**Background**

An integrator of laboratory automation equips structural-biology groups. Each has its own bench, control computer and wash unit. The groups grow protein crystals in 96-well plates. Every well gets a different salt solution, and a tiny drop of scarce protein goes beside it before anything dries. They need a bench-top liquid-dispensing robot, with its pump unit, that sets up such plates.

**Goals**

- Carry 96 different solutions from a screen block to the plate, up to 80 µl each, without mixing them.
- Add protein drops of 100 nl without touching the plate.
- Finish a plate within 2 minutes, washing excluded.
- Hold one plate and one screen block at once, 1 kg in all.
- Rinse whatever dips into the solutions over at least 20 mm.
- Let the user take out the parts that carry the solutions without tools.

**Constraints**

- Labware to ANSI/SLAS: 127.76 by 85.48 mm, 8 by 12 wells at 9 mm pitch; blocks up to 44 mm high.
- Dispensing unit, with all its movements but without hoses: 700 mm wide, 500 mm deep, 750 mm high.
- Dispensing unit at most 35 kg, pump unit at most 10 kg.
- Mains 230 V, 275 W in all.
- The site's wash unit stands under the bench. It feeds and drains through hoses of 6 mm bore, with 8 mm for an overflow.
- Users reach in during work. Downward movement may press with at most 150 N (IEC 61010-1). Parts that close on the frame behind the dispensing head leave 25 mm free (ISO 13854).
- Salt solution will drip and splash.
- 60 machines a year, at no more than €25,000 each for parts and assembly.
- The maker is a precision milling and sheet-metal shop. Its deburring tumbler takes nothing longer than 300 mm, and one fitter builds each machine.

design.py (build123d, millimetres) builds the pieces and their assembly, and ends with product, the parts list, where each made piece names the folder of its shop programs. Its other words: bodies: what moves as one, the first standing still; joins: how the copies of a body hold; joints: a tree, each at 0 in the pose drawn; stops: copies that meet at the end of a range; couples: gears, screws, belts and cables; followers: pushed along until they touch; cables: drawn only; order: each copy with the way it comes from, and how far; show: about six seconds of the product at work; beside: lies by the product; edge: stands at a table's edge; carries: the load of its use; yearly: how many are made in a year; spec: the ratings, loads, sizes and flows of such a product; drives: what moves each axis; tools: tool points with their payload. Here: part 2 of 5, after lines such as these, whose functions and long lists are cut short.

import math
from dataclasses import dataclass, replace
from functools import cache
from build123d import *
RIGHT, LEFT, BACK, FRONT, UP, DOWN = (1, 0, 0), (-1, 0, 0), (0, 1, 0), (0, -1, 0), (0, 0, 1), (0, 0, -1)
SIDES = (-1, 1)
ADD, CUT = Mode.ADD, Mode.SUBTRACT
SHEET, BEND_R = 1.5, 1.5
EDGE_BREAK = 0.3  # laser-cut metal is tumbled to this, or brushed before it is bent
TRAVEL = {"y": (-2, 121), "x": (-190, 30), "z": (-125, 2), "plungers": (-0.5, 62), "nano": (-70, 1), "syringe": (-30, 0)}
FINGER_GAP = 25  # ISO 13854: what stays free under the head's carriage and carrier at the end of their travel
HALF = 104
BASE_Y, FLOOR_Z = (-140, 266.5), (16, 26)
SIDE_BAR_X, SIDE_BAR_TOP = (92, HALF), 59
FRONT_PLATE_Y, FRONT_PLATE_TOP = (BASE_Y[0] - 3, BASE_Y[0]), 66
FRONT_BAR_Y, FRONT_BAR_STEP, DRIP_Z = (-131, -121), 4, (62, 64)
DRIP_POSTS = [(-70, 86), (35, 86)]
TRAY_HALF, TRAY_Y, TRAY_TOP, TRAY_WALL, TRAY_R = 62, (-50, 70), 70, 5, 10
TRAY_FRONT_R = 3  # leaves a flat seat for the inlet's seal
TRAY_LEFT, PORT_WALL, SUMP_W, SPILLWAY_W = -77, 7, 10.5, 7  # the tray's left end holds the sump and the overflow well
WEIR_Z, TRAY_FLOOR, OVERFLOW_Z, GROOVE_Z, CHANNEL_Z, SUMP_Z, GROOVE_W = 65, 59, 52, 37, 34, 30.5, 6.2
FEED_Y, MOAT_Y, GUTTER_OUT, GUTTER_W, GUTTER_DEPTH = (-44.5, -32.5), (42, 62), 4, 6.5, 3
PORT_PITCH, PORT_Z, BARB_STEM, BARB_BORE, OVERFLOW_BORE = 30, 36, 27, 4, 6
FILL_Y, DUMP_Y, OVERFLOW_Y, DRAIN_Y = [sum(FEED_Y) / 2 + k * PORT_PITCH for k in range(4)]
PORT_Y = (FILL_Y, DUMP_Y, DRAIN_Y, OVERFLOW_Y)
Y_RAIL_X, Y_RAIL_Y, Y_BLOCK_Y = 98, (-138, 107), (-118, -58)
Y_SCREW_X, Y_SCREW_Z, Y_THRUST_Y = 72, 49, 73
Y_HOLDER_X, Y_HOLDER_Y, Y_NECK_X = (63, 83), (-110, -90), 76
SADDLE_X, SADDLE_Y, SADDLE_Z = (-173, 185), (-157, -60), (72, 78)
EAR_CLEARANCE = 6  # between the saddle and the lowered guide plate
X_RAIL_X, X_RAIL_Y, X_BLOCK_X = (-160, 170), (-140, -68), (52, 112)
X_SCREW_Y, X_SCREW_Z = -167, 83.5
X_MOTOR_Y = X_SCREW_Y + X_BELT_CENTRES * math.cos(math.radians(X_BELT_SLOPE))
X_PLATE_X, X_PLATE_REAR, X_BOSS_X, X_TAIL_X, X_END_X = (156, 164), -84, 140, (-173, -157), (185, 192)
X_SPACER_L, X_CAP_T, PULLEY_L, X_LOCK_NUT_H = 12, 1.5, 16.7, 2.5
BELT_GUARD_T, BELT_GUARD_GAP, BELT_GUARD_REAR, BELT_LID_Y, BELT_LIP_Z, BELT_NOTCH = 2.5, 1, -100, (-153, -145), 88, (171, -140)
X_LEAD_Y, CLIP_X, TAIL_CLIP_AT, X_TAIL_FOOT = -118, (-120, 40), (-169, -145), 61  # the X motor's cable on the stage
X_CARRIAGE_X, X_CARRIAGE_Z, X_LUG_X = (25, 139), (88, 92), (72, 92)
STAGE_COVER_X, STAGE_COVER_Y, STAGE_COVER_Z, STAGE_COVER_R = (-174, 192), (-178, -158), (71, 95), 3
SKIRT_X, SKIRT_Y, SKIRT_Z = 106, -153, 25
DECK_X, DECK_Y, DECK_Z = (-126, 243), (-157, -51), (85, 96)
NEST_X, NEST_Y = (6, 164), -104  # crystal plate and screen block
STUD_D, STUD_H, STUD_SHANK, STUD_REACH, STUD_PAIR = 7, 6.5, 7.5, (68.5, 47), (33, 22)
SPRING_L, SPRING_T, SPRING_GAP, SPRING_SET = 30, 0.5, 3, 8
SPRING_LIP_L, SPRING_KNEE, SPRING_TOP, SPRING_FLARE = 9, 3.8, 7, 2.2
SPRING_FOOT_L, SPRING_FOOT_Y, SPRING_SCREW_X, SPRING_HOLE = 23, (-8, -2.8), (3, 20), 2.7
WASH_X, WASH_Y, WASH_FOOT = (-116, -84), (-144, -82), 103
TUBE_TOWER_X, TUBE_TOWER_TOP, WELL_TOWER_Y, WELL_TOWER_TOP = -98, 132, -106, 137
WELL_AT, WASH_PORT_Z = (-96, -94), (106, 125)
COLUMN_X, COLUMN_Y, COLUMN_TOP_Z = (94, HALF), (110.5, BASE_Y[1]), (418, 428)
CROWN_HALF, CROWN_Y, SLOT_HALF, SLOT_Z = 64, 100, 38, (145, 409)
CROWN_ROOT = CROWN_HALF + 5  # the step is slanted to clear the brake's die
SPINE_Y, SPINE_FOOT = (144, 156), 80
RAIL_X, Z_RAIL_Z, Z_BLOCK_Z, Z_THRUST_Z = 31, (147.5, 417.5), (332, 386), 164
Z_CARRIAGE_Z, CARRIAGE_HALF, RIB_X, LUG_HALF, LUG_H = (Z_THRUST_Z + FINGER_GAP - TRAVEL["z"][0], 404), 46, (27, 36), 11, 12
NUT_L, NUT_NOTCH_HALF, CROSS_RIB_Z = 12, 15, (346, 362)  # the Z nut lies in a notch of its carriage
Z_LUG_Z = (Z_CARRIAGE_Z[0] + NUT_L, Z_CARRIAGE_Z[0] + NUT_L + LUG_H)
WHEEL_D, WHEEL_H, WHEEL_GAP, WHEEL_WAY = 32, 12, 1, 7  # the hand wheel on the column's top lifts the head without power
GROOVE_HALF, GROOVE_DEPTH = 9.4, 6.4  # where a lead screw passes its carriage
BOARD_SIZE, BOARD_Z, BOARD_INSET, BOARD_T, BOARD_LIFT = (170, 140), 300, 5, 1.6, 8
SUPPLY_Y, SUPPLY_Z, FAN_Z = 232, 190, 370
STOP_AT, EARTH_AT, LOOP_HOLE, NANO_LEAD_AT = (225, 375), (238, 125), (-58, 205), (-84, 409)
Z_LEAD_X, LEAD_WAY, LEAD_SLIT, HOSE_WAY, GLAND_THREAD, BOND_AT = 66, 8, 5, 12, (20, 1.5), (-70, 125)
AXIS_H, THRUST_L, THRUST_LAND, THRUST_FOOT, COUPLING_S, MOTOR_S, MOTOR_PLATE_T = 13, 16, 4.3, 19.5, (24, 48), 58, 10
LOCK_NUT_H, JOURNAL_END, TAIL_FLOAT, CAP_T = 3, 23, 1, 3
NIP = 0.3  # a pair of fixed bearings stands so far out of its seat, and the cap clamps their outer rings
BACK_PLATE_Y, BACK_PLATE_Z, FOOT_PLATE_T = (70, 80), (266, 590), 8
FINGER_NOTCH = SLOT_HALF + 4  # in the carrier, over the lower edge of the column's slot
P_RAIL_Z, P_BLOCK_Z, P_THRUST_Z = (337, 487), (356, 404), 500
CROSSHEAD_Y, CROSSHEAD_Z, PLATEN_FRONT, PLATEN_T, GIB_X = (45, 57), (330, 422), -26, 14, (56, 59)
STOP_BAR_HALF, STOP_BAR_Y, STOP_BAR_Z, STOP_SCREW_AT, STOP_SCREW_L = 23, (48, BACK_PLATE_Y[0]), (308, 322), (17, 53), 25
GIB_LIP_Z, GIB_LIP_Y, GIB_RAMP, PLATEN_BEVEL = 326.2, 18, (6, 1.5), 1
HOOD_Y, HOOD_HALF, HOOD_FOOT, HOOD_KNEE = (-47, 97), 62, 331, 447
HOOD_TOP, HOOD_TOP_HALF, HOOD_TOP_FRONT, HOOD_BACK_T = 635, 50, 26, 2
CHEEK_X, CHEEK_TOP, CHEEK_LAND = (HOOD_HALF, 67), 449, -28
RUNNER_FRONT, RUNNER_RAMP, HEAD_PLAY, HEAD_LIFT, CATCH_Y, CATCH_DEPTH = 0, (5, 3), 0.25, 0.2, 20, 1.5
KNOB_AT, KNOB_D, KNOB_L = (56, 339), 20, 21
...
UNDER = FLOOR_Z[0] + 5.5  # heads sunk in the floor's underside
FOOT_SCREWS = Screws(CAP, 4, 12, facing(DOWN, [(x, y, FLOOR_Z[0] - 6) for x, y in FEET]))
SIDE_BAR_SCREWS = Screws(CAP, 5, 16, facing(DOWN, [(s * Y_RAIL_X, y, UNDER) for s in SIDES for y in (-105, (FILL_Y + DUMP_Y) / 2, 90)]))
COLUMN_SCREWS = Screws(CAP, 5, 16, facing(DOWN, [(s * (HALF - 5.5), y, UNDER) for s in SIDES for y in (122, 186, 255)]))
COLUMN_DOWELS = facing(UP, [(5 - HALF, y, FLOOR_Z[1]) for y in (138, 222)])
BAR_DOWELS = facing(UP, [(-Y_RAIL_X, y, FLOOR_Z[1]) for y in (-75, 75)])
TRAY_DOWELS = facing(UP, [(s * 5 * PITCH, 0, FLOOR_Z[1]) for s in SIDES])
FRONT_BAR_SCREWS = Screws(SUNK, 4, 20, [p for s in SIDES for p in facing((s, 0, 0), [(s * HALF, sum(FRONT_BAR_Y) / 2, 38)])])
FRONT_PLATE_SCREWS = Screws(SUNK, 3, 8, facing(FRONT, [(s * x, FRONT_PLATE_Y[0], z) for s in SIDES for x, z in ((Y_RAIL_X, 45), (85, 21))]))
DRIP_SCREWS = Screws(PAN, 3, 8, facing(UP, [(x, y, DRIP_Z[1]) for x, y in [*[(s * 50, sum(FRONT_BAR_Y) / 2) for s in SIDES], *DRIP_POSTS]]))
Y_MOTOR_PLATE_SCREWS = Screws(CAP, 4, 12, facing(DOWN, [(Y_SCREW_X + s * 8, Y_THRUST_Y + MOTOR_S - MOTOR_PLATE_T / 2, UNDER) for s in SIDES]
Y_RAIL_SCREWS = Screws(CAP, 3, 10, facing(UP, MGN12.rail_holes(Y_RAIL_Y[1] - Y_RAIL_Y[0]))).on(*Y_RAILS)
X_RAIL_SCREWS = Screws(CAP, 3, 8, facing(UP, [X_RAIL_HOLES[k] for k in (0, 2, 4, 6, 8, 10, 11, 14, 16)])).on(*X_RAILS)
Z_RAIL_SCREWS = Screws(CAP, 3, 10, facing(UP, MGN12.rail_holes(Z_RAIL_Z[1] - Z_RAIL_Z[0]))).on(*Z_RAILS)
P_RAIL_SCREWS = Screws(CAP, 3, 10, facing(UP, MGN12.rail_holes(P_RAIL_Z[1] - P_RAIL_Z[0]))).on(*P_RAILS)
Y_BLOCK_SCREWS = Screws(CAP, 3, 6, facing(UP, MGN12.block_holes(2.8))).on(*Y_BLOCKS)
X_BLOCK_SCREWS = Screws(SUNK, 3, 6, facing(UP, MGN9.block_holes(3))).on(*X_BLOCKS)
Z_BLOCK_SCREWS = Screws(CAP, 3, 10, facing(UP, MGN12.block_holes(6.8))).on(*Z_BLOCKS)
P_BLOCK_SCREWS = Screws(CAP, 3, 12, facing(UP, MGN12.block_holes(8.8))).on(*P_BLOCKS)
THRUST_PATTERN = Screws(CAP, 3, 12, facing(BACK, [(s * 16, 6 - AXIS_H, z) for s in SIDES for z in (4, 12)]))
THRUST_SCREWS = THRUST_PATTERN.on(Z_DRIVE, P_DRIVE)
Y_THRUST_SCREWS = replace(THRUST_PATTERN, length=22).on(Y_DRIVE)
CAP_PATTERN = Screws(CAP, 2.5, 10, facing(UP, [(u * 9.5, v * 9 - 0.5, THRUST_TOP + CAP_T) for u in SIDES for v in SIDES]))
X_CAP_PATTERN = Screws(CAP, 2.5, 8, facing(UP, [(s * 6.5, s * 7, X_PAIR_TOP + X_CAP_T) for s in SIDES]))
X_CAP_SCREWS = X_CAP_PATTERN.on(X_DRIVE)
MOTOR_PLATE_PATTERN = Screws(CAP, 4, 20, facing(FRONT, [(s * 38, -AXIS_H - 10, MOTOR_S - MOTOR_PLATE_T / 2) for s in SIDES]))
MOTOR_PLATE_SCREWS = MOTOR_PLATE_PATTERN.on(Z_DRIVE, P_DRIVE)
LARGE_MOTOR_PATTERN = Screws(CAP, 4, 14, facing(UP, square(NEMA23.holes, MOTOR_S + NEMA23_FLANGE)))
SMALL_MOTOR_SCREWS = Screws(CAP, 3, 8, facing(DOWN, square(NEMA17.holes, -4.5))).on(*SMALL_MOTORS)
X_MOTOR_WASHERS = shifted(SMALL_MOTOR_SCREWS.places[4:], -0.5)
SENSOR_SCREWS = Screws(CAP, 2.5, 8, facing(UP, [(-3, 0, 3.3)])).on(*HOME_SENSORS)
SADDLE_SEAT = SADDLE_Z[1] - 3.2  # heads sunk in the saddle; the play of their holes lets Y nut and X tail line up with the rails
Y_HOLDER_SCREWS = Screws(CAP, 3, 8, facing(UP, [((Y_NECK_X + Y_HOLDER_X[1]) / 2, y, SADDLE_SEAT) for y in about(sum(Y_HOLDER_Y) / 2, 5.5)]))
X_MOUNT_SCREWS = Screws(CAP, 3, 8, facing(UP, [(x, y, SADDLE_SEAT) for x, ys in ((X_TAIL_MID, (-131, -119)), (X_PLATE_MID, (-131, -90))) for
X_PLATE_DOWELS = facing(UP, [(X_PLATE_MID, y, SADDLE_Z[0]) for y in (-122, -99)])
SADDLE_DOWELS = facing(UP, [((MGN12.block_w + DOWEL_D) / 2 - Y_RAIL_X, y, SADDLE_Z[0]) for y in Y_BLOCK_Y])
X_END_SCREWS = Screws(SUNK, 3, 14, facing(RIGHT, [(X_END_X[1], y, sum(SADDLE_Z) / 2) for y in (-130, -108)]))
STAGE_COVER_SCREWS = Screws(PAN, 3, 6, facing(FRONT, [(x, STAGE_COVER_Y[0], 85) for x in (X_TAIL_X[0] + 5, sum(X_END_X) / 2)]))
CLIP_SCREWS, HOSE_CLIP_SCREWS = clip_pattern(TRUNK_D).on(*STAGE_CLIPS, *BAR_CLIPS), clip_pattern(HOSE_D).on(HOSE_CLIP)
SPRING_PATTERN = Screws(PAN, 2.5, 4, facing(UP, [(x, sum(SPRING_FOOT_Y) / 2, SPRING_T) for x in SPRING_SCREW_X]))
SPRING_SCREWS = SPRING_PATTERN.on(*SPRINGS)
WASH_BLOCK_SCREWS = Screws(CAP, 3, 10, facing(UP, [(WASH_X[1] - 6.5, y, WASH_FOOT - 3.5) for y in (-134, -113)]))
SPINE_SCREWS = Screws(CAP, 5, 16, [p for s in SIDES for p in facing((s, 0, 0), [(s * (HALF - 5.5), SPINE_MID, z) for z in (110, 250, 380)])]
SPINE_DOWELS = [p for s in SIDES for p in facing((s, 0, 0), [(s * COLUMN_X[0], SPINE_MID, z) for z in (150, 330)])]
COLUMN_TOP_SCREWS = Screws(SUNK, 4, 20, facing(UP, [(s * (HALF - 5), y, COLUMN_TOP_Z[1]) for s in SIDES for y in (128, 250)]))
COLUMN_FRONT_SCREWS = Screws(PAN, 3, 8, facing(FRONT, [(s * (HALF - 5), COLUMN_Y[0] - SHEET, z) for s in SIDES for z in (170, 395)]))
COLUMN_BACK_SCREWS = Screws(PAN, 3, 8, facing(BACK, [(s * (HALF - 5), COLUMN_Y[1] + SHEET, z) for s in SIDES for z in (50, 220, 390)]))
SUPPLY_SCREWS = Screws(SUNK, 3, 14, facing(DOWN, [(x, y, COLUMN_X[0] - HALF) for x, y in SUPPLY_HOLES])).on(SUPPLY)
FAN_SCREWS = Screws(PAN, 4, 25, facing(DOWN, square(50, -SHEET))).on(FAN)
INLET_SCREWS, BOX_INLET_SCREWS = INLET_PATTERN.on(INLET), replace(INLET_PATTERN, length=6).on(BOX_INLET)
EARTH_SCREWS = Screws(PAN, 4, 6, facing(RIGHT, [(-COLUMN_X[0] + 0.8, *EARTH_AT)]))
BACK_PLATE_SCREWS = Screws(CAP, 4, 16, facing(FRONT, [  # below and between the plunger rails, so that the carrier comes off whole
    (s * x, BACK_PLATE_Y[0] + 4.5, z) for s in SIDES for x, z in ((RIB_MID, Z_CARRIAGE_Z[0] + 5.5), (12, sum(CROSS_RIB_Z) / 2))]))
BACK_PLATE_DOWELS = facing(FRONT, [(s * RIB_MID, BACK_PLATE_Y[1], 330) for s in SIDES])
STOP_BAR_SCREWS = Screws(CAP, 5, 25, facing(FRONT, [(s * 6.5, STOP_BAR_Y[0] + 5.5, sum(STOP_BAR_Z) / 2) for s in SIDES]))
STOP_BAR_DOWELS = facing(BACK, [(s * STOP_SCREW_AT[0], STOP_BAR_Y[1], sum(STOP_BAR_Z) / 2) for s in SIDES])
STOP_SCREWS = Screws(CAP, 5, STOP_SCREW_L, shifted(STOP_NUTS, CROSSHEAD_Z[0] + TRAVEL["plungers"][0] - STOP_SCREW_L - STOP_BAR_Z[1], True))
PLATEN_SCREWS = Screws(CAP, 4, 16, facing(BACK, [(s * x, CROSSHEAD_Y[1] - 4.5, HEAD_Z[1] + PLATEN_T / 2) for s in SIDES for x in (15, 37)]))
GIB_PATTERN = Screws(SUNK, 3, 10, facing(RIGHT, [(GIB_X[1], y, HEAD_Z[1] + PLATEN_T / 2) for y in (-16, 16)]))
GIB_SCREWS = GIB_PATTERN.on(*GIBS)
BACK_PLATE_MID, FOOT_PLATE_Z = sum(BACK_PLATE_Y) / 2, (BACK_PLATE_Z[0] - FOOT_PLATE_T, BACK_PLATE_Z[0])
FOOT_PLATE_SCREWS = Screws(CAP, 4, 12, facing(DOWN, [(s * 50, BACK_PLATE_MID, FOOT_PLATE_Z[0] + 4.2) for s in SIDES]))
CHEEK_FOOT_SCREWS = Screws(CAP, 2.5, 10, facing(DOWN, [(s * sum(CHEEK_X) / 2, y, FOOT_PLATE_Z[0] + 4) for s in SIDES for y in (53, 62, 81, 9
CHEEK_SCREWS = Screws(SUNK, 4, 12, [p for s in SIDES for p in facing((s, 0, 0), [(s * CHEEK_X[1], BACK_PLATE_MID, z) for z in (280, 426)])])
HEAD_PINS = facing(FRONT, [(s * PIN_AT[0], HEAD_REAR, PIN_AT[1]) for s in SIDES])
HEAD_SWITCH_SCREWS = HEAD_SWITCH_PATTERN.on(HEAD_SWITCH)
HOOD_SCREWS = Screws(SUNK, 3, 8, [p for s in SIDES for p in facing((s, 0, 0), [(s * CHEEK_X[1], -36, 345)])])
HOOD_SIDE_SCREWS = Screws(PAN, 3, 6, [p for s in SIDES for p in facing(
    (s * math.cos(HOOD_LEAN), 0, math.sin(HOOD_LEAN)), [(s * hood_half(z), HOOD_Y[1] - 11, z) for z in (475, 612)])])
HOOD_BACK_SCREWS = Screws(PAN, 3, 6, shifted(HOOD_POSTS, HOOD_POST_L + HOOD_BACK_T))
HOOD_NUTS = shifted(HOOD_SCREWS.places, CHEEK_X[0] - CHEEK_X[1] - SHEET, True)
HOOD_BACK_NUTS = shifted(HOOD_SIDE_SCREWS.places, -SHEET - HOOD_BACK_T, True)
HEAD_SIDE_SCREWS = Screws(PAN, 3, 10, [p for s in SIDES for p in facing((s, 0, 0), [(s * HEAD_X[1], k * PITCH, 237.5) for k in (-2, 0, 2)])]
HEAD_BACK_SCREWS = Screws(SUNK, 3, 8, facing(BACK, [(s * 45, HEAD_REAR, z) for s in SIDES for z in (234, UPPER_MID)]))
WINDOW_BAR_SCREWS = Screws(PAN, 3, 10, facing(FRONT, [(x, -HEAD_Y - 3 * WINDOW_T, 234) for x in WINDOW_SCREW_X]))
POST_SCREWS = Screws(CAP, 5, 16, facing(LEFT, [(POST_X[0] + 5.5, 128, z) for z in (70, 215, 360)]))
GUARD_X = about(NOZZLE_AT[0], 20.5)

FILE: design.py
GUARD_SCREWS = Screws(PAN, 2.5, 8, [p for s, x in zip(SIDES, GUARD_X) for p in facing((s, 0, 0), [(x + s * GUARD_T, -6, sum(GUARD_BLOCK_Z) / 2)])])
ARM_COVER_SCREWS = Screws(PAN, 3, 6, [p for s, x in zip(SIDES, ARM_COVER_X) for p in facing((s, 0, 0), [(x, 0, z) for z in about(sum(ARM_Z) / 2, 6)])])
LIFT_COVER_SCREWS = Screws(PAN, 3, 6, facing(LEFT, [(LIFT_X[0], sum(NANO_PLATE_Y) / 2, z) for z in (228, 388)]))

BOX_FOOT_SCREWS = Screws(CAP, 4, 10, facing(DOWN, [(x, y, 5) for x, y in BOX_FEET]))
BOX_FRONT_SCREWS = Screws(PAN, 3, 8, facing(FRONT, [(s * BOX_SCREW_X, 0, z) for s in SIDES for z in BOX_SCREW_Z]))
BOX_TOP_SCREWS = Screws(PAN, 3, 5, facing(UP, [(s * BOX_SCREW_X, BOX_DEPTH - 40, BOX_Z[1]) for s in SIDES]))
BOX_BACK_SCREWS = Screws(PAN, 3, 5, facing(BACK, [(s * BOX_SCREW_X, BOX_DEPTH, z) for s in SIDES for z in (40, 210)]))
PANEL_SCREWS = Screws(PAN, 3, 5, facing(UP, [(s * 40, 16, BOX_FLOOR_Z[1] + SHEET) for s in SIDES]))
SPLASH_SCREWS = Screws(PAN, 3, 8, facing(DOWN, [(s * 48, SPLASH_Y + 10, BOX_FLOOR_Z[0]) for s in SIDES]))
SPLASH_NUTS = shifted(SPLASH_SCREWS.places, BOX_FLOOR_Z[0] - BOX_FLOOR_Z[1] - SHEET, True)
STAND_SCREWS = Screws(PAN, 3, 5, facing(UP, [(PUMP_X - 36, y, BOX_FLOOR_Z[1] + 2) for y in (42, 98)]))
PUMP_HOLES = [(4, 42), (4, 98)]
PUMP_SCREWS = Screws(PAN, 3, 6, facing(DOWN, [(x, y, -2) for x, y in PUMP_HOLES])).on(PUMP)
BOX_UNIT_SCREWS = Screws(PAN, 3, 8, facing(DOWN, [(x + u, y + v, BOX_FLOOR_Z[0]) for (x, y), holes in BOX_UNITS.values() for u, v in holes]))
PUMP_BOARD_SCREWS = Screws(PAN, 3, 6, shifted(PUMP_BOARD_POSTS, BOARD_LIFT + BOARD_T))
SENSOR_SOCKET_NUTS = [place * Rot(0, 0, 30) for place in shifted(JACK_POSTS, -SHEET, True)]
GAUGE_SCREWS = Screws(PAN, 3, 6, facing(UP, [(26 * math.cos(a), 26 * math.sin(a), 2) for a in map(math.radians, (90, 210, 330))])).on(GAUGE)
BOX_EARTH_SCREWS = Screws(PAN, 4, 5, facing(UP, [(*BOX_EARTH_AT, BOX_FLOOR_Z[1] + 0.8)]))
BOND_SCREWS = Screws(PAN, 4, 6, [COLUMN_BOND, PUMP_BOX * BOX_BOND])
FLANGE_NUTS = shifted(BOX_FRONT_SCREWS.places, -3 * SHEET, True) + shifted(BOX_TOP_SCREWS.places + BOX_BACK_SCREWS.places, -2 * SHEET, True)
GAUGE_NUTS, BOX_INLET_NUTS = shifted(GAUGE_SCREWS.places, -2 - SHEET, True), shifted(BOX_INLET_SCREWS.places, -3 - SHEET, True)

# ---------------------------------------------------------------- base


def bearing_seat(bearing, depth, places, relief):
    """A bored seat with a lead-in, whose shoulder touches the outer ring only."""
    bored(bearing[1] - PRESS, depth, places, 0.5)
    bored(bearing[1] * 0.75 // 1, depth + relief, places)


def tray_outline(offset, z, mode=ADD):
    left, right = TRAY_LEFT - offset, TRAY_HALF + offset
    front, rear = (TRAY_Y[0] - offset, TRAY_FRONT_R + offset), (TRAY_Y[1] + offset, TRAY_R + offset)
    prism("z", z, [(left, *front), (right, *front), (right, *rear), (left, *rear)], mode)


def make_floor():
    gutter, middle = (FLOOR_Z[1] - GUTTER_DEPTH, FLOOR_Z[1]), GUTTER_OUT - GUTTER_W / 2
    drains = [(TRAY_LEFT - middle, sum(TRAY_Y) / 2), (TRAY_HALF + middle, sum(TRAY_Y) / 2), *[(0, y + s * middle) for s, y in zip(SIDES, TRAY_Y)]]
    with BuildPart() as floor:
        slab((-HALF, HALF), BASE_Y, FLOOR_Z)
        tray_outline(GUTTER_OUT, gutter, CUT)  # a gutter takes what runs down the tray, and drains it to the bench
        tray_outline(GUTTER_OUT - GUTTER_W, gutter)
        bored(6, gutter[0] - FLOOR_Z[0], facing(DOWN, [(x, y, FLOOR_Z[0]) for x, y in drains]), EDGE_BREAK)
        for screws in (SIDE_BAR_SCREWS, COLUMN_SCREWS, Y_MOTOR_PLATE_SCREWS):
            cleared(screws, UNDER - FLOOR_Z[0], EDGE_BREAK)  # hands pass under the floor to lift the robot
        tapped(FOOT_SCREWS, 5)
        tapped(Y_THRUST_SCREWS, 5)
        tapped(SENSOR_SCREWS, 6)
        tapped(FRONT_PLATE_SCREWS)
        bored(3, 10, Y_BUFFERS + facing(UP, [(x, y, FLOOR_Z[1]) for x, y in DRIP_POSTS]))
        reamed(DOWEL_D, DOWEL_L / 2, TRAY_DOWELS)
        hole_and_slot(BAR_DOWELS)
        hole_and_slot(COLUMN_DOWELS)
    return floor.part


def side_bar(side):
    slab((side * SIDE_BAR_X[0], side * SIDE_BAR_X[1]), (BASE_Y[0], COLUMN_Y[0]), (FLOOR_Z[1], SIDE_BAR_TOP))
    for screws in (SIDE_BAR_SCREWS, Y_RAIL_SCREWS, FRONT_PLATE_SCREWS):
        tapped(screws)
    cleared(FRONT_BAR_SCREWS)


def make_side_bar():
    with BuildPart() as bar:
        side_bar(1)
    return bar.part


def make_datum_bar():
    """The left bar. Its rail is screwed against the ridge, and the tray's barbs pass through it."""
    inner, front, rear, top = -SIDE_BAR_X[0], FRONT_BAR_Y[1] + 2, Y_RAIL_Y[1], SIDE_BAR_TOP
    with BuildPart() as bar:
        side_bar(-1)
        prism("x", (inner, inner + SHOULDER_W), [(front, top - 6), (rear, top - 6), (rear, top), (rear - 6, top + SHOULDER_H),
                                                 (front + 6, top + SHOULDER_H), (front, top)])
        bored(15, HALF + inner, facing(LEFT, [(-HALF, y, PORT_Z) for y in PORT_Y]), 0.5)
        reamed(DOWEL_D, DOWEL_L / 2, shifted(BAR_DOWELS, 0, True))
        tapped(CLIP_SCREWS)
    return bar.part


def make_front_bar():
    """It carries the drip cover. Its ends step down below the rail seats, clear of the Y rails and of the blocks that run over them."""
    half, block, step = SIDE_BAR_X[0], Y_RAIL_X - MGN12.block_w / 2, DRIP_Z[0] - FRONT_BAR_STEP
    with BuildPart() as bar:
        prism("y", FRONT_BAR_Y, mirrored([(half, FLOOR_Z[1]), (half, step), (block, step, 7.2), (block - FRONT_BAR_STEP, DRIP_Z[0])]))
        bearing_seat(B626, B626[2], facing(BACK, [(Y_SCREW_X, FRONT_BAR_Y[1], Y_SCREW_Z)]), 4)
        tapped(FRONT_BAR_SCREWS)
        tapped(DRIP_SCREWS)
    return bar.part


def make_front_plate():
    with BuildPart() as plate:
        slab((-HALF, HALF), FRONT_PLATE_Y, (FLOOR_Z[0], FRONT_PLATE_TOP), radius=1.5, axis="y")
        cleared(FRONT_PLATE_SCREWS)
    return plate.part


def make_drip_cover():
    edge, notch = Y_RAIL_X - MGN12.block_w / 2 - 1, Y_NECK_X - 1
    slot = Y_HOLDER_Y[0] + TRAVEL["y"][0] - 3, Y_HOLDER_Y[1] + TRAVEL["y"][1] + 3
    rear = mirrored([(edge, COLUMN_Y[0] - 2, 2), (CROWN_ROOT + 0.5, COLUMN_Y[0] - 2, 2), (CROWN_HALF + 0.5, CROWN_Y - 0.5, 1)])
    with BuildPart() as cover:
        prism("z", DRIP_Z, [(-edge, BASE_Y[0] + 0.5, 2), (edge, BASE_Y[0] + 0.5, 2), (edge, slot[0], 2), (notch, slot[0], 2),
                            (notch, slot[1], 2), (edge, slot[1], 2), *rear])
        tray_outline(0.5, DRIP_Z, CUT)
        cleared(DRIP_SCREWS)
    return cover.part


def make_wash_tray():
    """Water enters along the front, runs past the eight needles of each groove, and spills over the weir into the moat: a bath 28 mm deep.

    Grooves and feed channel step down to a sump, from which the dump port empties the bath. If the moat's drain chokes, a spillway leads to
    the overflow well, whose hose falls freely. Emptied, and with its four barbs unscrewed, the tray lifts off its dowels.
    """
    basin, front, rear = about(0, TRAY_HALF - TRAY_WALL), TRAY_Y[0] + TRAY_WALL, TRAY_Y[1] - TRAY_WALL
    reach, left, columns = basin[1] - 2, TRAY_LEFT + PORT_WALL, sorted({x for x, _ in WELLS})
    sumps = [(left, (FEED_Y[0], DUMP_Y + 7)), (left, about(OVERFLOW_Y, 11)), (-reach, MOAT_Y)]
    with BuildPart() as tray:
        tray_outline(0, (FLOOR_Z[1], TRAY_TOP))
        slab(basin, (front, rear), (WEIR_Z, TRAY_TOP), CUT, 6)
        for y in ((front, MOAT_Y[0] - TRAY_WALL), (MOAT_Y[0], rear)):  # the weir stands between these
            slab(basin, y, (TRAY_FLOOR, WEIR_Z), CUT, 6)
        slots(Plane.XY.offset(TRAY_FLOOR), [(x, 0) for x in columns], ROWS * PITCH, GROOVE_W, TRAY_FLOOR - GROOVE_Z, 90)
        for x, y in ((left, FEED_Y), (-reach, MOAT_Y)):
            slab((x, reach), y, (CHANNEL_Z, TRAY_TOP), CUT, 5.2)
        for x, y in sumps:
            slab((x, x + SUMP_W), y, (SUMP_Z, TRAY_TOP), CUT, 5.2)
        prism("z", (OVERFLOW_Z, TRAY_TOP), [(left, OVERFLOW_Y), (left + SPILLWAY_W, OVERFLOW_Y), (left + SPILLWAY_W, MOAT_Y[1] - SPILLWAY_W),
                                            (0, MOAT_Y[1] - SPILLWAY_W), (0, MOAT_Y[1]), (left, MOAT_Y[1], 3.2)], CUT)
        for port, y in zip(TRAY_PORTS, PORT_Y):
            bored(PORT_THREAD[0], (-reach if y == DRAIN_Y else left) + SUMP_W / 2 - TRAY_LEFT, [port])
        bored(DOWEL_D + 0.3, DOWEL_L / 2 + 1, shifted(TRAY_DOWELS, 0, True), 0.5)
    return tray.part


def make_y_riser():
    with BuildPart() as riser:
        slab(about(Y_SCREW_X, THRUST_FOOT), (Y_THRUST_Y, Y_THRUST_Y + THRUST_L), (FLOOR_Z[1], Y_SCREW_Z - AXIS_H))
        cleared(Y_THRUST_SCREWS)
    return riser.part


def make_y_motor_plate():
    face = Y_THRUST_Y + MOTOR_S
    with BuildPart() as plate:
        slab(about(Y_SCREW_X, NEMA17.side / 2), (face - MOTOR_PLATE_T, face), (FLOOR_Z[1], Y_SCREW_Z + NEMA17.side / 2))
        bored(NEMA17.pilot + PILOT_PLAY, MOTOR_PLATE_T, SMALL_MOTORS[:1], 0.4)
        cleared(SMALL_MOTOR_SCREWS, MOTOR_PLATE_T - 4.5)
        tapped(Y_MOTOR_PLATE_SCREWS)
    return plate.part


def make_y_nut_holder():
    (left, right), low, shoulder = Y_HOLDER_X, FLOOR_Z[1] + 3, Y_SCREW_Z + 10
    with BuildPart() as holder:
        prism("y", Y_HOLDER_Y, [(left, low), (right, low), (right, SADDLE_Z[0]), (Y_NECK_X, SADDLE_Z[0]), (Y_NECK_X, shoulder, 3.2), (left, shoulder)])
        bored(NUT_THREAD[0], Y_HOLDER_Y[1] - Y_HOLDER_Y[0], [Y_NUT])
        tapped(Y_HOLDER_SCREWS)
    return holder.part


def make_thrust_block():
    with BuildPart() as block:
        prism("z", (0, THRUST_L), mirrored([(THRUST_FOOT, -AXIS_H), (THRUST_FOOT, 6 - AXIS_H), (13, 6 - AXIS_H), (13, 12)]))
        bearing_seat(B726, 2 * B726[2] - NIP, [Pos(0, 0, THRUST_L)], THRUST_LAND)
        cleared(THRUST_PATTERN)
        tapped(CAP_PATTERN)
    return block.part


def make_bearing_cap():
    with BuildPart() as cap:
        slab((-13, 13), (0.2 - AXIS_H, 12), (THRUST_TOP, THRUST_TOP + CAP_T), radius=2)
        bored(14, CAP_T, [Pos(0, 0, THRUST_TOP + CAP_T)])
        cleared(CAP_PATTERN)
    return cap.part


def make_motor_plate():
    """Its shoulders butt against the plate that carries the rails; its tongue passes through a notch there."""
    half = NEMA23.side / 2 + 0.8
    with BuildPart() as plate:
        prism("z", (MOTOR_S - MOTOR_PLATE_T, MOTOR_S), mirrored([
            (half, -half, 3), (half, -AXIS_H, 3.2), (45, -AXIS_H), (45, 0, 3), (half, half - 0.3, 3)]))
        bored(NEMA23.pilot + PILOT_PLAY, MOTOR_PLATE_T, [Pos(0, 0, MOTOR_S)], 0.4)
        tapped(LARGE_MOTOR_PATTERN, 2)
        tapped(MOTOR_PLATE_PATTERN)
    return plate.part


# ---------------------------------------------------------------- stage and deck

INSIDE_FRONT, INSIDE_TOP = STAGE_COVER_Y[0] + SHEET, STAGE_COVER_Z[1] - SHEET
BOSS_REAR = SADDLE_Y[0] - 0.5
# From the saddle's underside, round its front edge and over the bearing boss
BOSS = [(BOSS_REAR + 7, SADDLE_Z[0]), (BOSS_REAR + 7, SADDLE_Z[0] - 4, 3.2), (BOSS_REAR, SADDLE_Z[0] - 4, 3.2), (BOSS_REAR, INSIDE_TOP),
        (INSIDE_FRONT, INSIDE_TOP, STAGE_COVER_R + 0.2), (INSIDE_FRONT, STAGE_COVER_Z[0] + 1)]
INSIDE_SKIRT = (SKIRT_Y + 2, SKIRT_Z + 1)


def make_saddle():
    """Its ears lie on the rear Y blocks, and stand 6 mm clear of the guide plate when the needles are washed."""
    (left, right), (front, rear), (notch_x, notch_y), inner = SADDLE_X, SADDLE_Y, BELT_NOTCH, GUIDE_X + EAR_CLEARANCE
    ears = mirrored([(Y_RAIL_X + 15, rear, 5.5), (Y_RAIL_X + 15, -42, 3), (inner, -42, 3), (inner, rear + 8, 3.2), (inner - 10, rear, 5.5)])
    rail_face = X_RAIL_Y[1] - MGN9.width / 2
    with BuildPart() as saddle:
        prism("z", SADDLE_Z, [(left, front), (notch_x, front), (notch_x, notch_y, 5.5), (right, notch_y), (right, rear, 2), *ears, (left, rear, 2)])
        slab(X_RAIL_X, (rail_face - SHOULDER_W, rail_face), (SADDLE_Z[1], SADDLE_Z[1] + SHOULDER_H))
        slots(Plane.XY.offset(SADDLE_Z[1]), [(-142, X_LEAD_Y), (136, -98)], 34, 12, 6)  # cable ways
        for screws in (Y_BLOCK_SCREWS, Y_HOLDER_SCREWS, X_MOUNT_SCREWS):
            cleared(screws, SADDLE_Z[1] - SADDLE_SEAT)
        tapped(CLIP_SCREWS, 2)
        tapped(X_RAIL_SCREWS, 2)
        tapped(SENSOR_SCREWS, 2)
        tapped(X_END_SCREWS)
        bored(3, 6, X_BUFFERS)
        bored(DOWEL_D, 6, shifted(SADDLE_DOWELS + X_PLATE_DOWELS[:1], SADDLE_Z[1] - SADDLE_Z[0]), 0.3)
        dowel_slot(shifted(X_PLATE_DOWELS, SADDLE_Z[1] - SADDLE_Z[0]))
    return saddle.part


def make_x_drive_plate():
    """The motor moves 0.75 mm each way in its holes, to tension the belt."""
    rear = X_MOTOR_Y + NEMA17.side / 2 + 1
    with BuildPart() as plate:
        prism("x", X_PLATE_X, [(X_PLATE_REAR, SADDLE_Z[0] - 14, 3), (X_PLATE_REAR, SADDLE_Z[0]), *BOSS, INSIDE_SKIRT, (rear, INSIDE_SKIRT[1], 3)])
        prism("x", (X_BOSS_X, X_PLATE_X[0]), [(BOSS_REAR, STAGE_COVER_Z[0] + 1), *BOSS[3:]])
        bearing_seat(B695, 2 * B695[2] + X_SPACER_L - NIP, [X_DRIVE * Pos(0, 0, X_PAIR_TOP - NIP)], 8)
        bored(NEMA17.pilot + 2, 8, SMALL_MOTORS[1:])
        bored(4.5, 4, X_MOTOR_WASHERS)
        bored(9, 4, shifted(X_MOTOR_WASHERS, 4))
        tapped(X_MOUNT_SCREWS)
        tapped(X_CAP_SCREWS)
        reamed(DOWEL_D, DOWEL_L / 2, X_PLATE_DOWELS)
    return plate.part


def make_x_bearing_cap():
    with BuildPart() as cap:
        slab((-9.3, 9.3), (-9.8, 9.8), (X_PAIR_TOP, X_PAIR_TOP + X_CAP_T), radius=STAGE_COVER_R)
        bored(10, X_CAP_T, [Pos(0, 0, X_PAIR_TOP + X_CAP_T)])
        cleared(X_CAP_PATTERN)
    return cap.part

def make_x_tail_block():
    with BuildPart() as block:
        prism("x", X_TAIL_X, [(-113, SADDLE_Z[0]), *BOSS, (-158, X_TAIL_FOOT, 3), (-113, X_TAIL_FOOT, 3)])
        bearing_seat(B695, B695[2], facing(RIGHT, [(X_TAIL_X[1], X_SCREW_Y, X_SCREW_Z)]), 1.5)
        for screws in (X_MOUNT_SCREWS, STAGE_COVER_SCREWS, CLIP_SCREWS, HOSE_CLIP_SCREWS):
            tapped(screws)
    return block.part


def make_x_end_plate():
    """It guards the belt: a wall shuts the bay below and behind, a lid lies over the saddle's notch, and a lip behind the upper pulley"""
    top, rear, (front, low), wall, (lid_front, lid_rear) = DECK_Z[0] - 2, BELT_GUARD_REAR, INSIDE_SKIRT, BELT_GUARD_T, BELT_LID_Y
    bay, under, over = (X_PLATE_X[1] + BELT_GUARD_GAP, X_END_X[0]), SADDLE_Z[0] - BELT_GUARD_GAP, SADDLE_Z[1] + BELT_GUARD_GAP
    with BuildPart() as plate:
        prism("x", X_END_X, [(rear, top, 3), (BOSS_REAR, top, 3.2), *BOSS[3:], INSIDE_SKIRT, (rear, low, 3)])
        prism("x", bay, [(front, low), (rear, low, 3), (rear, under), (rear - wall, under), (rear - wall, low + wall, 3.2), (front, low + wall)])
        prism("x", bay, [(lid_front, top), (lid_front, top - 1), (lid_front + 4, over), (lid_rear, over), (lid_rear, top)])
        prism("x", (bay[0] + 4, bay[1]), [(BOSS_REAR, BELT_LIP_Z), (BOSS_REAR, INSIDE_TOP),
                                          (BOSS_REAR - 4.5, INSIDE_TOP), (BOSS_REAR - 1.5, BELT_LIP_Z)])
        cleared(X_END_SCREWS)
        tapped(STAGE_COVER_SCREWS)
    return plate.part


def make_stage_cover():
    (left, right), (front, rear), (knee, top) = STAGE_COVER_X, STAGE_COVER_Y, STAGE_COVER_Z
    with BuildPart() as cover:
        folded(SHEET, STAGE_COVER_R, FRONT,
               [(left, front, knee), (right, front, knee), (right, front, top), (left, front, top)],
               [(left, front, top), (right, front, top), (right, rear, top), (left, rear, top)],
               [(SKIRT_X, front, knee), (right, front, knee), (right, SKIRT_Y, SKIRT_Z), (SKIRT_X, SKIRT_Y, SKIRT_Z)])
        cleared(STAGE_COVER_SCREWS)
    return cover.part


def make_x_carriage():
    (left, right), front, rear, lug_y = X_CARRIAGE_X, DECK_Y[0] + 1.5, DECK_Y[1], about(X_SCREW_Y, 8.5)
    with BuildPart() as carriage:
        prism("z", X_CARRIAGE_Z, [(left, front), (X_LUG_X[0], front, 2.1), (X_LUG_X[0], lug_y[0]), (X_LUG_X[1], lug_y[0]),
                                  (X_LUG_X[1], front, 2.1), (right, front), (right, rear), (left, rear)])
        slab(X_LUG_X, lug_y, (X_SCREW_Z - 8.5, X_CARRIAGE_Z[0]))
        bored(NUT_THREAD[0], X_LUG_X[1] - X_LUG_X[0], [X_NUT])
        cleared(X_BLOCK_SCREWS, 1)
        bored(3, 4, facing(UP, [(x, y, X_CARRIAGE_Z[1]) for x, y in CLAMPING_STUDS]))
    return carriage.part


def make_deck():
    with BuildPart() as deck:
        slab(DECK_X, DECK_Y, DECK_Z, radius=2)
        slab((X_CARRIAGE_X[0] - 0.2, X_CARRIAGE_X[1] + 0.2), DECK_Y, (DECK_Z[0], X_CARRIAGE_Z[1]), CUT)
        bored(3.1, 4, facing(UP, [(x, y, DECK_Z[1]) for x, y in CLAMPING_STUDS]))
        bored(3, 11, facing(UP, [(x, y, DECK_Z[1]) for x, y in PLAIN_STUDS]))
        turned([(0, 0), (1.5, 0), (1, -0.5), (1, -2), (0, -2 - DRILL_POINT)], [Pos(x, NEST_Y, DECK_Z[1]) for x in NEST_X], CUT)  # teaching points
        tapped(SPRING_SCREWS, 8)
        tapped(WASH_BLOCK_SCREWS, 5)
    return deck.part


def threaded_end(d, length, relief):
    """The profile of a male thread under a shoulder at z = 0, with its relief (diameter, width) and its chamfer."""
    root = relief[0] / 2
    return [(root, 0), (root, -relief[1]), (d / 2, -relief[1]), (d / 2, d / 2 - root - length), (root, -length), (0, -length)]


STUD_TIP_D, STUD_LAND, STUD_THREAD, STUD_RELIEF = 4.6, 2, 3, (2.2, 1.3)
STUD_KEY, STUD_SOCKET, STUD_KEY_DEPTH, STUD_PILOT_DEPTH = 2.5, 2.54, 2.5, 3.5


def make_stud():
    with BuildPart() as stud:
        turned([(0, STUD_H), (STUD_TIP_D / 2, STUD_H), (STUD_D / 2, STUD_LAND), (STUD_D / 2, 0), *threaded_end(STUD_THREAD, STUD_SHANK, STUD_RELIEF)])
        floor = STUD_H - STUD_PILOT_DEPTH
        turned([(0, STUD_H), (STUD_KEY / 2, STUD_H), (STUD_KEY / 2, floor), (0, floor - STUD_KEY / 2 * DRILL_POINT)], mode=CUT)
        hexagon(STUD_SOCKET, (STUD_H - STUD_KEY_DEPTH, STUD_H), CUT)
    return stud.part


def make_plate_spring():
    """It stands relaxed on the empty deck. Only the part under its flared lip reaches into the nest, so labware that is lowered straight
    down slides on the lip, bends the free end back by 1.2 mm, and is pushed home with 2 N. Two screws in close holes set its angle."""
    foot, root, lip, relief = 8, 5.5, SPRING_L - SPRING_LIP_L, 1.5
    with BuildPart() as spring:
        folded(SPRING_T, 4 * SPRING_T, BACK,
               [(0, 0, 0), (SPRING_L, 0, 0), (SPRING_L, 0, SPRING_KNEE), (0, 0, SPRING_KNEE)],
               [(0, 0, 0), (foot, 0, 0), (foot, SPRING_FOOT_Y[0], 0), (0, SPRING_FOOT_Y[0], 0)],
               [(lip, 0, SPRING_KNEE), (SPRING_L, 0, SPRING_KNEE), (SPRING_L, -SPRING_FLARE, SPRING_TOP), (lip, -SPRING_FLARE, SPRING_TOP)])
        prism("y", (-SPRING_T, 0), [(0, 2.5), (foot + 6, 2.5), (foot + 3, root), (0, root)])
        slab((foot + relief, SPRING_L), (-SPRING_T, 0), (0.3, 2.5))
        slab((foot, SPRING_FOOT_L), SPRING_FOOT_Y, (0, SPRING_T))
        bored(SPRING_HOLE, SPRING_T, SPRING_PATTERN.places)
    return spring.part


def make_wash_block():
    """Four protein tubes stand in the front tower. Water rises in the well of the rear one and leaves by the upper port."""
    tubes = [((WASH_X[0] + TUBE_TOWER_X) / 2 + u * 4, WASH_Y[0] + 14 + v * PITCH / 2, TUBE_TOWER_TOP) for u in SIDES for v in SIDES]
    with BuildPart() as block:
        slab(WASH_X, WASH_Y, (DECK_Z[1], WASH_FOOT), radius=4)
        slab((WASH_X[0], TUBE_TOWER_X), (WASH_Y[0], WASH_Y[0] + 26), (WASH_FOOT, TUBE_TOWER_TOP), radius=4)
        slab(WASH_X, (WELL_TOWER_Y, WASH_Y[1]), (WASH_FOOT, WELL_TOWER_TOP), radius=4)
        bored(6.2, 19, facing(UP, tubes))  # 0.2 ml tubes
        bored(14, WELL_TOWER_TOP - WASH_FOOT + 3, facing(UP, [(*WELL_AT, WELL_TOWER_TOP)]))
        bored(PORT_THREAD[0], WELL_AT[0] - WASH_X[0] - 4, WASH_PORTS)
        cleared(WASH_BLOCK_SCREWS, 3.5)
    return block.part


# ---------------------------------------------------------------- column


def inlet_opening(place, depth):
    """For an IEC 60320 C14 inlet with fuse drawer and switch."""
    with BuildSketch(Plane(place)) as opening:
        RectangleRounded(28, 48, 3.2)
    extrude(opening.sketch, amount=-depth, mode=CUT)


def column_side(side):
    wall = COLUMN_X[1] - COLUMN_X[0]
    slab((side * COLUMN_X[0], side * COLUMN_X[1]), COLUMN_Y, (FLOOR_Z[1], COLUMN_TOP_Z[0]))
    cleared(SPINE_SCREWS, 5.5)
    hole_and_slot(shifted([place for place in SPINE_DOWELS if side * place.position.X > 0], 0, True))
    for screws in (COLUMN_SCREWS, COLUMN_TOP_SCREWS, COLUMN_FRONT_SCREWS, COLUMN_BACK_SCREWS):
        tapped(screws)
    return wall


def make_left_column_side():
    with BuildPart() as plate:
        wall = column_side(-1)
        reamed(DOWEL_D, DOWEL_L / 2, shifted(COLUMN_DOWELS, 0, True))
        inlet_opening(INLET, wall)
        bored(16, wall, COLUMN_SOCKETS)  # M16 x 1.5
        bored(GLAND_THREAD[0], wall, [STAGE_GLAND])
        tapped(INLET_SCREWS, 6)
        tapped(POST_SCREWS, 3)
        tapped(EARTH_SCREWS, 6)
    return plate.part


def make_right_column_side():
    with BuildPart() as plate:
        wall = column_side(1)
        bored(22.3, wall, [STOP_BUTTON])  # 22 mm control unit
        bored(38, wall - 4, shifted([STOP_BUTTON], -wall, True))
        cleared(SUPPLY_SCREWS)
    return plate.part


def rail_shoulder(face, z):
    """The left rail is screwed against this ridge, and the right one is aligned to it."""
    inner = MGN12.width / 2 - RAIL_X
    slab((inner, inner + SHOULDER_W), (face - SHOULDER_H, face), z)


def make_spine():
    half, notch, notch_top = COLUMN_X[0], NEMA23.side / 2 + 4.3, Z_THRUST_Z - MOTOR_S + MOTOR_PLATE_T + 6
    with BuildPart() as spine:
        prism("y", SPINE_Y, mirrored([(notch, notch_top, 5.5), (notch, SPINE_FOOT), (half, SPINE_FOOT), (half, COLUMN_TOP_Z[0])]))
        rail_shoulder(SPINE_Y[0], (Z_RAIL_Z[0], Z_RAIL_Z[1]))
        for x in (NANO_LEAD_AT[0], Z_LEAD_X):  # cable ways, open on top for plugged leads
            slab(about(x, 5.5), SPINE_Y, (NANO_LEAD_AT[1] - 5.5, COLUMN_TOP_Z[1]), CUT, 5.2, "y")
        cleared(MOTOR_PLATE_SCREWS, 2)
        for screws in (Z_RAIL_SCREWS, THRUST_SCREWS, SENSOR_SCREWS, SPINE_SCREWS):
            tapped(screws)
        threaded(3, 6, Z_BUFFERS + BOARD_POSTS)
        reamed(DOWEL_D, DOWEL_L / 2, SPINE_DOWELS)
    return spine.part


def make_z_carriage():
    face, (inner, outer), (low, top) = Z_SCREW_Y - 10, RIB_X, Z_CARRIAGE_Z
    with BuildPart() as carriage:
        slab(about(0, CARRIAGE_HALF), (face, Z_SCREW_Y), Z_CARRIAGE_Z)
        prism("y", (BACK_PLATE_Y[1], face), mirrored([(inner, CROSS_RIB_Z[0], 7.2), (inner, low), (outer, low), (outer, top), (inner, top),
                                                      (inner, CROSS_RIB_Z[1], 7.2)]))
        slab(about(0, NUT_NOTCH_HALF), (face, Z_SCREW_Y), (low - 8, Z_LUG_Z[0]), CUT, 7.2, "y")
        slab(about(0, LUG_HALF), (Z_SCREW_Y, Z_SCREW_Y + LUG_HALF), Z_LUG_Z)
        slab(about(0, GROOVE_HALF), (Z_SCREW_Y - GROOVE_DEPTH, Z_SCREW_Y), (Z_LUG_Z[1], top + 8), CUT, 3.2, "y")
        bored(NUT_THREAD[0], LUG_H, [Z_NUT])
        cleared(Z_BLOCK_SCREWS, 3.2)
        tapped(BACK_PLATE_SCREWS)
        reamed(DOWEL_D, DOWEL_L / 2, BACK_PLATE_DOWELS)
    return carriage.part


def make_column_top():
    wing = COLUMN_Y[0] - SHEET
    with BuildPart() as top:
        prism("z", COLUMN_TOP_Z, mirrored([(CROWN_HALF, CROWN_Y, 3), (CROWN_ROOT, wing, 3.2), (HALF, wing, 2), (HALF, COLUMN_Y[1] + SHEET, 2)]))
        bearing_seat(B626, B626[2], facing(DOWN, [(0, Z_SCREW_Y, COLUMN_TOP_Z[0])]), 2)
        bored(WHEEL_WAY, COLUMN_TOP_Z[1] - COLUMN_TOP_Z[0], [Pos(0, Z_SCREW_Y, COLUMN_TOP_Z[1])])
        bored(GLAND_THREAD[0], COLUMN_TOP_Z[1] - COLUMN_TOP_Z[0], [LOOP_GLAND])
        cleared(COLUMN_TOP_SCREWS)
    return top.part


def lead_way(grommet, wall):
    """A grommet's hole, with a slit to the top edge through which the plugged lead is laid in."""
    x, y, z = grommet.position
    bored(LEAD_WAY, wall, [grommet])
    slab(about(x, LEAD_SLIT / 2), (y, y + wall), (z, COLUMN_TOP_Z[1]), CUT)


def make_column_front():
    wing, low, high = COLUMN_Y[0] - SHEET, DRIP_Z[1] + 0.3, COLUMN_TOP_Z[0] - 0.2

    def strip(a, b):
        return [(*a, low), (*a, high), (*b, high), (*b, low)]

    with BuildPart() as front:
        folded(SHEET, BEND_R, FRONT, strip((-CROWN_HALF, CROWN_Y), (CROWN_HALF, CROWN_Y)),
               *[strip((s * CROWN_HALF, CROWN_Y), (s * CROWN_ROOT, wing)) for s in SIDES],
               *[strip((s * CROWN_ROOT, wing), (s * HALF, wing)) for s in SIDES])
        slab(about(0, SLOT_HALF), (CROWN_Y, CROWN_Y + SHEET), SLOT_Z, CUT, 3, "y")
        lead_way(LEAD_GROMMET, SHEET)
        cleared(COLUMN_FRONT_SCREWS)
    return front.part


def make_column_back():
    outside = Plane.XZ.offset(-COLUMN_Y[1])
    with BuildPart() as back:
        slab((-HALF, HALF), (COLUMN_Y[1], COLUMN_Y[1] + SHEET), (FLOOR_Z[0], COLUMN_TOP_Z[0] - 0.2), radius=2, axis="y")
        slots(outside, [(s * 36, 48 + 8 * k) for s in SIDES for k in range(7)], 60, 4, SHEET)
        slots(outside, [(0, FAN_Z + 7 * k) for k in range(-3, 4)], 40, 4, SHEET)
        cleared(COLUMN_BACK_SCREWS)
        cleared(FAN_SCREWS)
        cleared(BOND_SCREWS)
    return back.part


def circuit_board(size):
    slab(about(0, size[0] / 2), about(0, size[1] / 2), (0, BOARD_T))
    bored(3.2, BOARD_T, facing(UP, board_holes(size, BOARD_T)))


def make_motion_board():
    with BuildPart() as board:
        circuit_board(BOARD_SIZE)
    return board.part


# ---------------------------------------------------------------- head carrier and hood


def make_back_plate():
    notch, notch_foot = NEMA23.side / 2 + 4.3, P_THRUST_Z + MOTOR_S - MOTOR_PLATE_T - 6
    arch = SLOT_Z[0] + FINGER_GAP - TRAVEL["z"][0]
    with BuildPart() as plate:
        prism("y", BACK_PLATE_Y, mirrored([(FINGER_NOTCH, arch, 5.5), (FINGER_NOTCH, BACK_PLATE_Z[0]),
                                           (CHEEK_X[0], BACK_PLATE_Z[0]), (CHEEK_X[0], HOOD_KNEE - 6), (52, HOOD_KNEE + 10, 10),
                                           (46, BACK_PLATE_Z[1], 3), (notch, BACK_PLATE_Z[1]), (notch, notch_foot, 5.5)]))
        rail_shoulder(BACK_PLATE_Y[0], P_RAIL_Z)
        cleared(BACK_PLATE_SCREWS, 4.5)
        cleared(MOTOR_PLATE_SCREWS)
        tapped(P_RAIL_SCREWS, 4)
        tapped(THRUST_SCREWS, 5)
        tapped(SENSOR_SCREWS, 6)
        tapped(CHEEK_SCREWS)
        tapped(FOOT_PLATE_SCREWS)
        tapped(STOP_BAR_SCREWS, 2)
        bored(3, 10, P_BUFFERS + HOOD_POSTS)
        hole_and_slot(shifted(BACK_PLATE_DOWELS, 0, True))
        hole_and_slot(shifted(STOP_BAR_DOWELS, 0, True))
    return plate.part


def make_stop_bar():
    """The crosshead lands on its two screws 0.5 mm under home, with the plungers 1.5 mm off the glass.

    The screws are set with the head drawn out, by a gauge from the cheeks' lands to the platen, and locked by their nuts.
    """
    with BuildPart() as bar:
        slab(about(0, STOP_BAR_HALF), STOP_BAR_Y, STOP_BAR_Z)
        cleared(STOP_BAR_SCREWS, 5.5)
        tapped(STOP_SCREWS, 1)
        reamed(DOWEL_D, DOWEL_L / 2, STOP_BAR_DOWELS)
    return bar.part


def make_crosshead():
    top = CROSSHEAD_Z[1]
    with BuildPart() as crosshead:
        slab(about(0, CARRIAGE_HALF), CROSSHEAD_Y, CROSSHEAD_Z)
        slab(about(0, LUG_HALF), (P_SCREW_Y, P_SCREW_Y + LUG_HALF), (top - LUG_H, top))
        slab(about(0, GROOVE_HALF), (P_SCREW_Y - GROOVE_DEPTH, P_SCREW_Y), (CROSSHEAD_Z[0] - 8, top - LUG_H), CUT, 3.2, "y")
        bored(NUT_THREAD[0], LUG_H, [P_NUT])
        cleared(P_BLOCK_SCREWS, 3.2)
        cleared(PLATEN_SCREWS, 4.5)
    return crosshead.part


def make_platen():
    half, top = GIB_X[0], HEAD_Z[1] + PLATEN_T
    with BuildPart() as platen:
        prism("z", (HEAD_Z[1], top), mirrored([(half, PLATEN_FRONT, 2), (half, -PLATEN_FRONT + 4), (CARRIAGE_HALF, CROSSHEAD_Y[0])]))
        chamfer(platen.faces().sort_by(Axis.Z)[0].edges(), PLATEN_BEVEL)
        for side in SIDES:
            slab((side * 6, side * 42), (PLATEN_FRONT + 7, CROSSHEAD_Y[0] - 17), (top - 8, top), CUT, 6)
        tapped(PLATEN_SCREWS)
        tapped(GIB_SCREWS)
    return platen.part


def make_gib():
    """Its ramped lip hooks under a wing of the retainer, so that the platen can pull the plungers; the drive takes up the play before a dose."""
    low, (run, rise) = PLUNGER_PLATE_Z[0] + 0.3, GIB_RAMP
    with BuildPart() as gib:
        slab(GIB_X, about(0, -PLATEN_FRONT - 2), (low, HEAD_Z[1] + PLATEN_T))
        prism("x", (PLUNGER_PLATE_X + 0.5, GIB_X[0]), mirrored([(GIB_LIP_Y, low), (GIB_LIP_Y, GIB_LIP_Z - rise), (GIB_LIP_Y - run, GIB_LIP_Z)]))
        cleared(GIB_PATTERN)
    return gib.part


def make_foot_plate():
    """It is pushed forward in its screw holes until the clamped head bears on the cheeks' lands, and then tightened."""
    with BuildPart() as plate:
        prism("z", FOOT_PLATE_Z, mirrored([(CHEEK_X[1], HEAD_REAR), (CHEEK_X[1], HOOD_Y[1]), (FINGER_NOTCH, HOOD_Y[1], 3),
                                           (FINGER_NOTCH, CROWN_Y - FINGER_GAP, 5.5)]))
        notches = [(math.copysign(CHEEK_X[1] + 2, place.position.X), place.position.Y) for place in CHEEK_FOOT_SCREWS.places]
        slots(Plane.XY.offset(FOOT_PLATE_Z[0] + 4), notches, 14.5, 5.5, 4)
        cleared(CHEEK_FOOT_SCREWS)
        cleared(FOOT_PLATE_SCREWS, 4.2)
        tapped(HEAD_SWITCH_SCREWS)
        reamed(DOWEL_D, DOWEL_L - (HEAD_REAR - HEAD_Y), HEAD_PINS)
    return plate.part


def cheek(side):
    """The head slides in on a runner, like a drawer; the knob's cone then lifts it into place and carries it.

    Drawn out and let go, the head tips forward and the tooth of its ear catches in the ceiling. Held level, it passes and comes off.
    """
    (front, rear), low = HOOD_Y, BACK_PLATE_Z[0]
    prism("x", (side * CHEEK_X[0], side * CHEEK_X[1]), [
        (front, HOOD_FOOT), (36, 288, 6), (36, low), (rear, low), (rear, CHEEK_TOP, 2), (23, CHEEK_TOP, 4), (front, 361)])
    ceiling, end, wall, r = TOOTH_TOP + 0.2, EAR_Y[1] + 1.5, HEAD_REAR + 0.4, 2.1
    under, runner, (run, rise) = TRACK_Z[0] + 0.5, TRACK_Z[1] - HEAD_LIFT, RUNNER_RAMP
    catch = [(CATCH_Y, ceiling), (CATCH_Y, ceiling + 4.5, r), (CATCH_Y + 4.4, ceiling + 4.5, r), (CATCH_Y + 4.4, ceiling + CATCH_DEPTH),
             (CATCH_Y + 14, ceiling + CATCH_DEPTH, r), (CATCH_Y + 22, ceiling)]
    prism("x", (side * CHEEK_X[0], side * (HEAD_X[1] + HEAD_PLAY)), [
        (front - 5, HEAD_Z[1]), (CHEEK_LAND, HEAD_Z[1]), (CHEEK_LAND, ceiling, r), *catch, (end, ceiling, r), (end, runner, r),
        (RUNNER_FRONT + run, runner), (RUNNER_FRONT, runner - rise), (RUNNER_FRONT, under), (wall, under, r),
        (wall, low - 5), (front - 5, low - 5)], CUT)
    cleared(CHEEK_SCREWS)
    cleared(HOOD_SCREWS)
    tapped(CHEEK_FOOT_SCREWS)
    bored(KNOB_SEAT[0], 3, KNOB_SEATS, (KNOB_SEAT[1] - KNOB_SEAT[0]) / 2)


def make_left_cheek():
    with BuildPart() as plate:
        cheek(-1)
    return plate.part


def make_right_cheek():
    with BuildPart() as plate:
        cheek(1)
    return plate.part


KNOB_CHAMFER, KNOB_RELIEF, KNOB_FACE = 0.8, (3.8, 1.3), (KNOB_CONE[1] - KNOB_CONE[0]) / 2


def make_knob():
    r, c = KNOB_D / 2, KNOB_CHAMFER
    with BuildPart() as knob:
        turned([(0, KNOB_L), (r - c, KNOB_L), (r, KNOB_L - c), (r, KNOB_FACE + c), (r - c, KNOB_FACE), (KNOB_CONE[1] / 2, KNOB_FACE),
                (KNOB_CONE[0] / 2, 0), *threaded_end(KNOB_THREAD, KNOB_STUD, KNOB_RELIEF)])
    return knob.part


def make_hood():
    (front, rear), knee, seam = HOOD_Y, HOOD_KNEE, HOOD_KNEE - 0.3
    skirt = [(front, HOOD_FOOT), (front, seam), (35, seam), (35, 430), (CHEEK_LAND, TOOTH_TOP + 1), (CHEEK_LAND, HOOD_FOOT)]
    with BuildPart() as hood:
        folded(SHEET, BEND_R, FRONT,
               [(-HOOD_HALF, front, HOOD_FOOT), (HOOD_HALF, front, HOOD_FOOT), (HOOD_HALF, front, knee), (-HOOD_HALF, front, knee)],
               [(-HOOD_HALF, front, knee), (HOOD_HALF, front, knee), (HOOD_TOP_HALF, HOOD_TOP_FRONT, HOOD_TOP), (-HOOD_TOP_HALF, HOOD_TOP_FRONT, HOOD_TOP)],
               *[[(s * HOOD_HALF, y, z) for y, z in skirt] for s in SIDES],
               *[[(s * hood_half(z), y, z) for y, z in ((front, knee), (HOOD_TOP_FRONT, HOOD_TOP), (rear, HOOD_TOP), (rear, knee))] for s in SIDES])
        bored(CLINCH_D, SHEET, HOOD_NUTS)
        cleared(HOOD_SIDE_SCREWS)
    return hood.part


def make_hood_back():
    """Closes the hood behind and on top. Its apron hangs down between the cheeks, so that no edge passes the column's top"""
    rear, low, top, inset = HOOD_Y[1], HOOD_KNEE + 2, HOOD_TOP + HOOD_BACK_T, SHEET / math.cos(HOOD_LEAN)
    apron = Z_CARRIAGE_Z[1] + 2

    def edge(side, y, z):
        return side * (hood_half(z) - inset), y, z

    with BuildPart() as back:
        folded(HOOD_BACK_T, HOOD_BACK_T, BACK, [edge(-1, rear, apron), edge(1, rear, apron), edge(1, rear, top), edge(-1, rear, top)],
               [(s * HOOD_TOP_HALF, y, top) for s, y in ((-1, rear), (1, rear), (1, HOOD_TOP_FRONT - 0.5), (-1, HOOD_TOP_FRONT - 0.5))],
               *[[edge(s, y, z) for y, z in ((rear, low), (rear, top - 7), (rear - 16.5, top - 7), (rear - 16.5, low))] for s in SIDES])
        bored(CLINCH_D, HOOD_BACK_T, HOOD_BACK_NUTS)
        bored(GLAND_THREAD[0] + 0.3, HOOD_BACK_T, [HOOD_GLAND])
        cleared(HOOD_BACK_SCREWS)
    return back.part


# ---------------------------------------------------------------- syringe head


def wells(z):
    return facing(UP, [(x, y, z) for x, y in WELLS])


def make_barrel_plate():
    half, low = HEAD_X[0], HEAD_Z[0]

    def with_lugs(waist):
        return mirrored([(LUG_X, -HEAD_Y, 3), (LUG_X, -LUG_Y, 3), (waist, -LUG_Y, 3.2), (waist, LUG_Y, 3.2), (LUG_X, LUG_Y, 3), (LUG_X, HEAD_Y, 3)])

    with BuildPart() as plate:
        prism("z", (low, LUG_TOP), with_lugs(half))
        prism("z", (low, LEDGE_TOP), with_lugs(HEAD_X[1] + 1.5))
        slab(about(0, half), about(0, HEAD_Y), (LUG_TOP, BARREL_PLATE_TOP))
        bored(BARREL_D + 0.1, BARREL_PLATE_TOP - BARREL_FOOT, wells(BARREL_PLATE_TOP), 0.8)
        bored(2.5, BARREL_FOOT - low, wells(BARREL_FOOT), 0.7)
        bored(BUSH_D, LUG_TOP - low, facing(UP, [(x, y, LUG_TOP) for x, y in GUIDE_RODS]), 0.3)
        for screws in (HEAD_SIDE_SCREWS, HEAD_BACK_SCREWS, WINDOW_BAR_SCREWS):
            tapped(screws)
    return plate.part
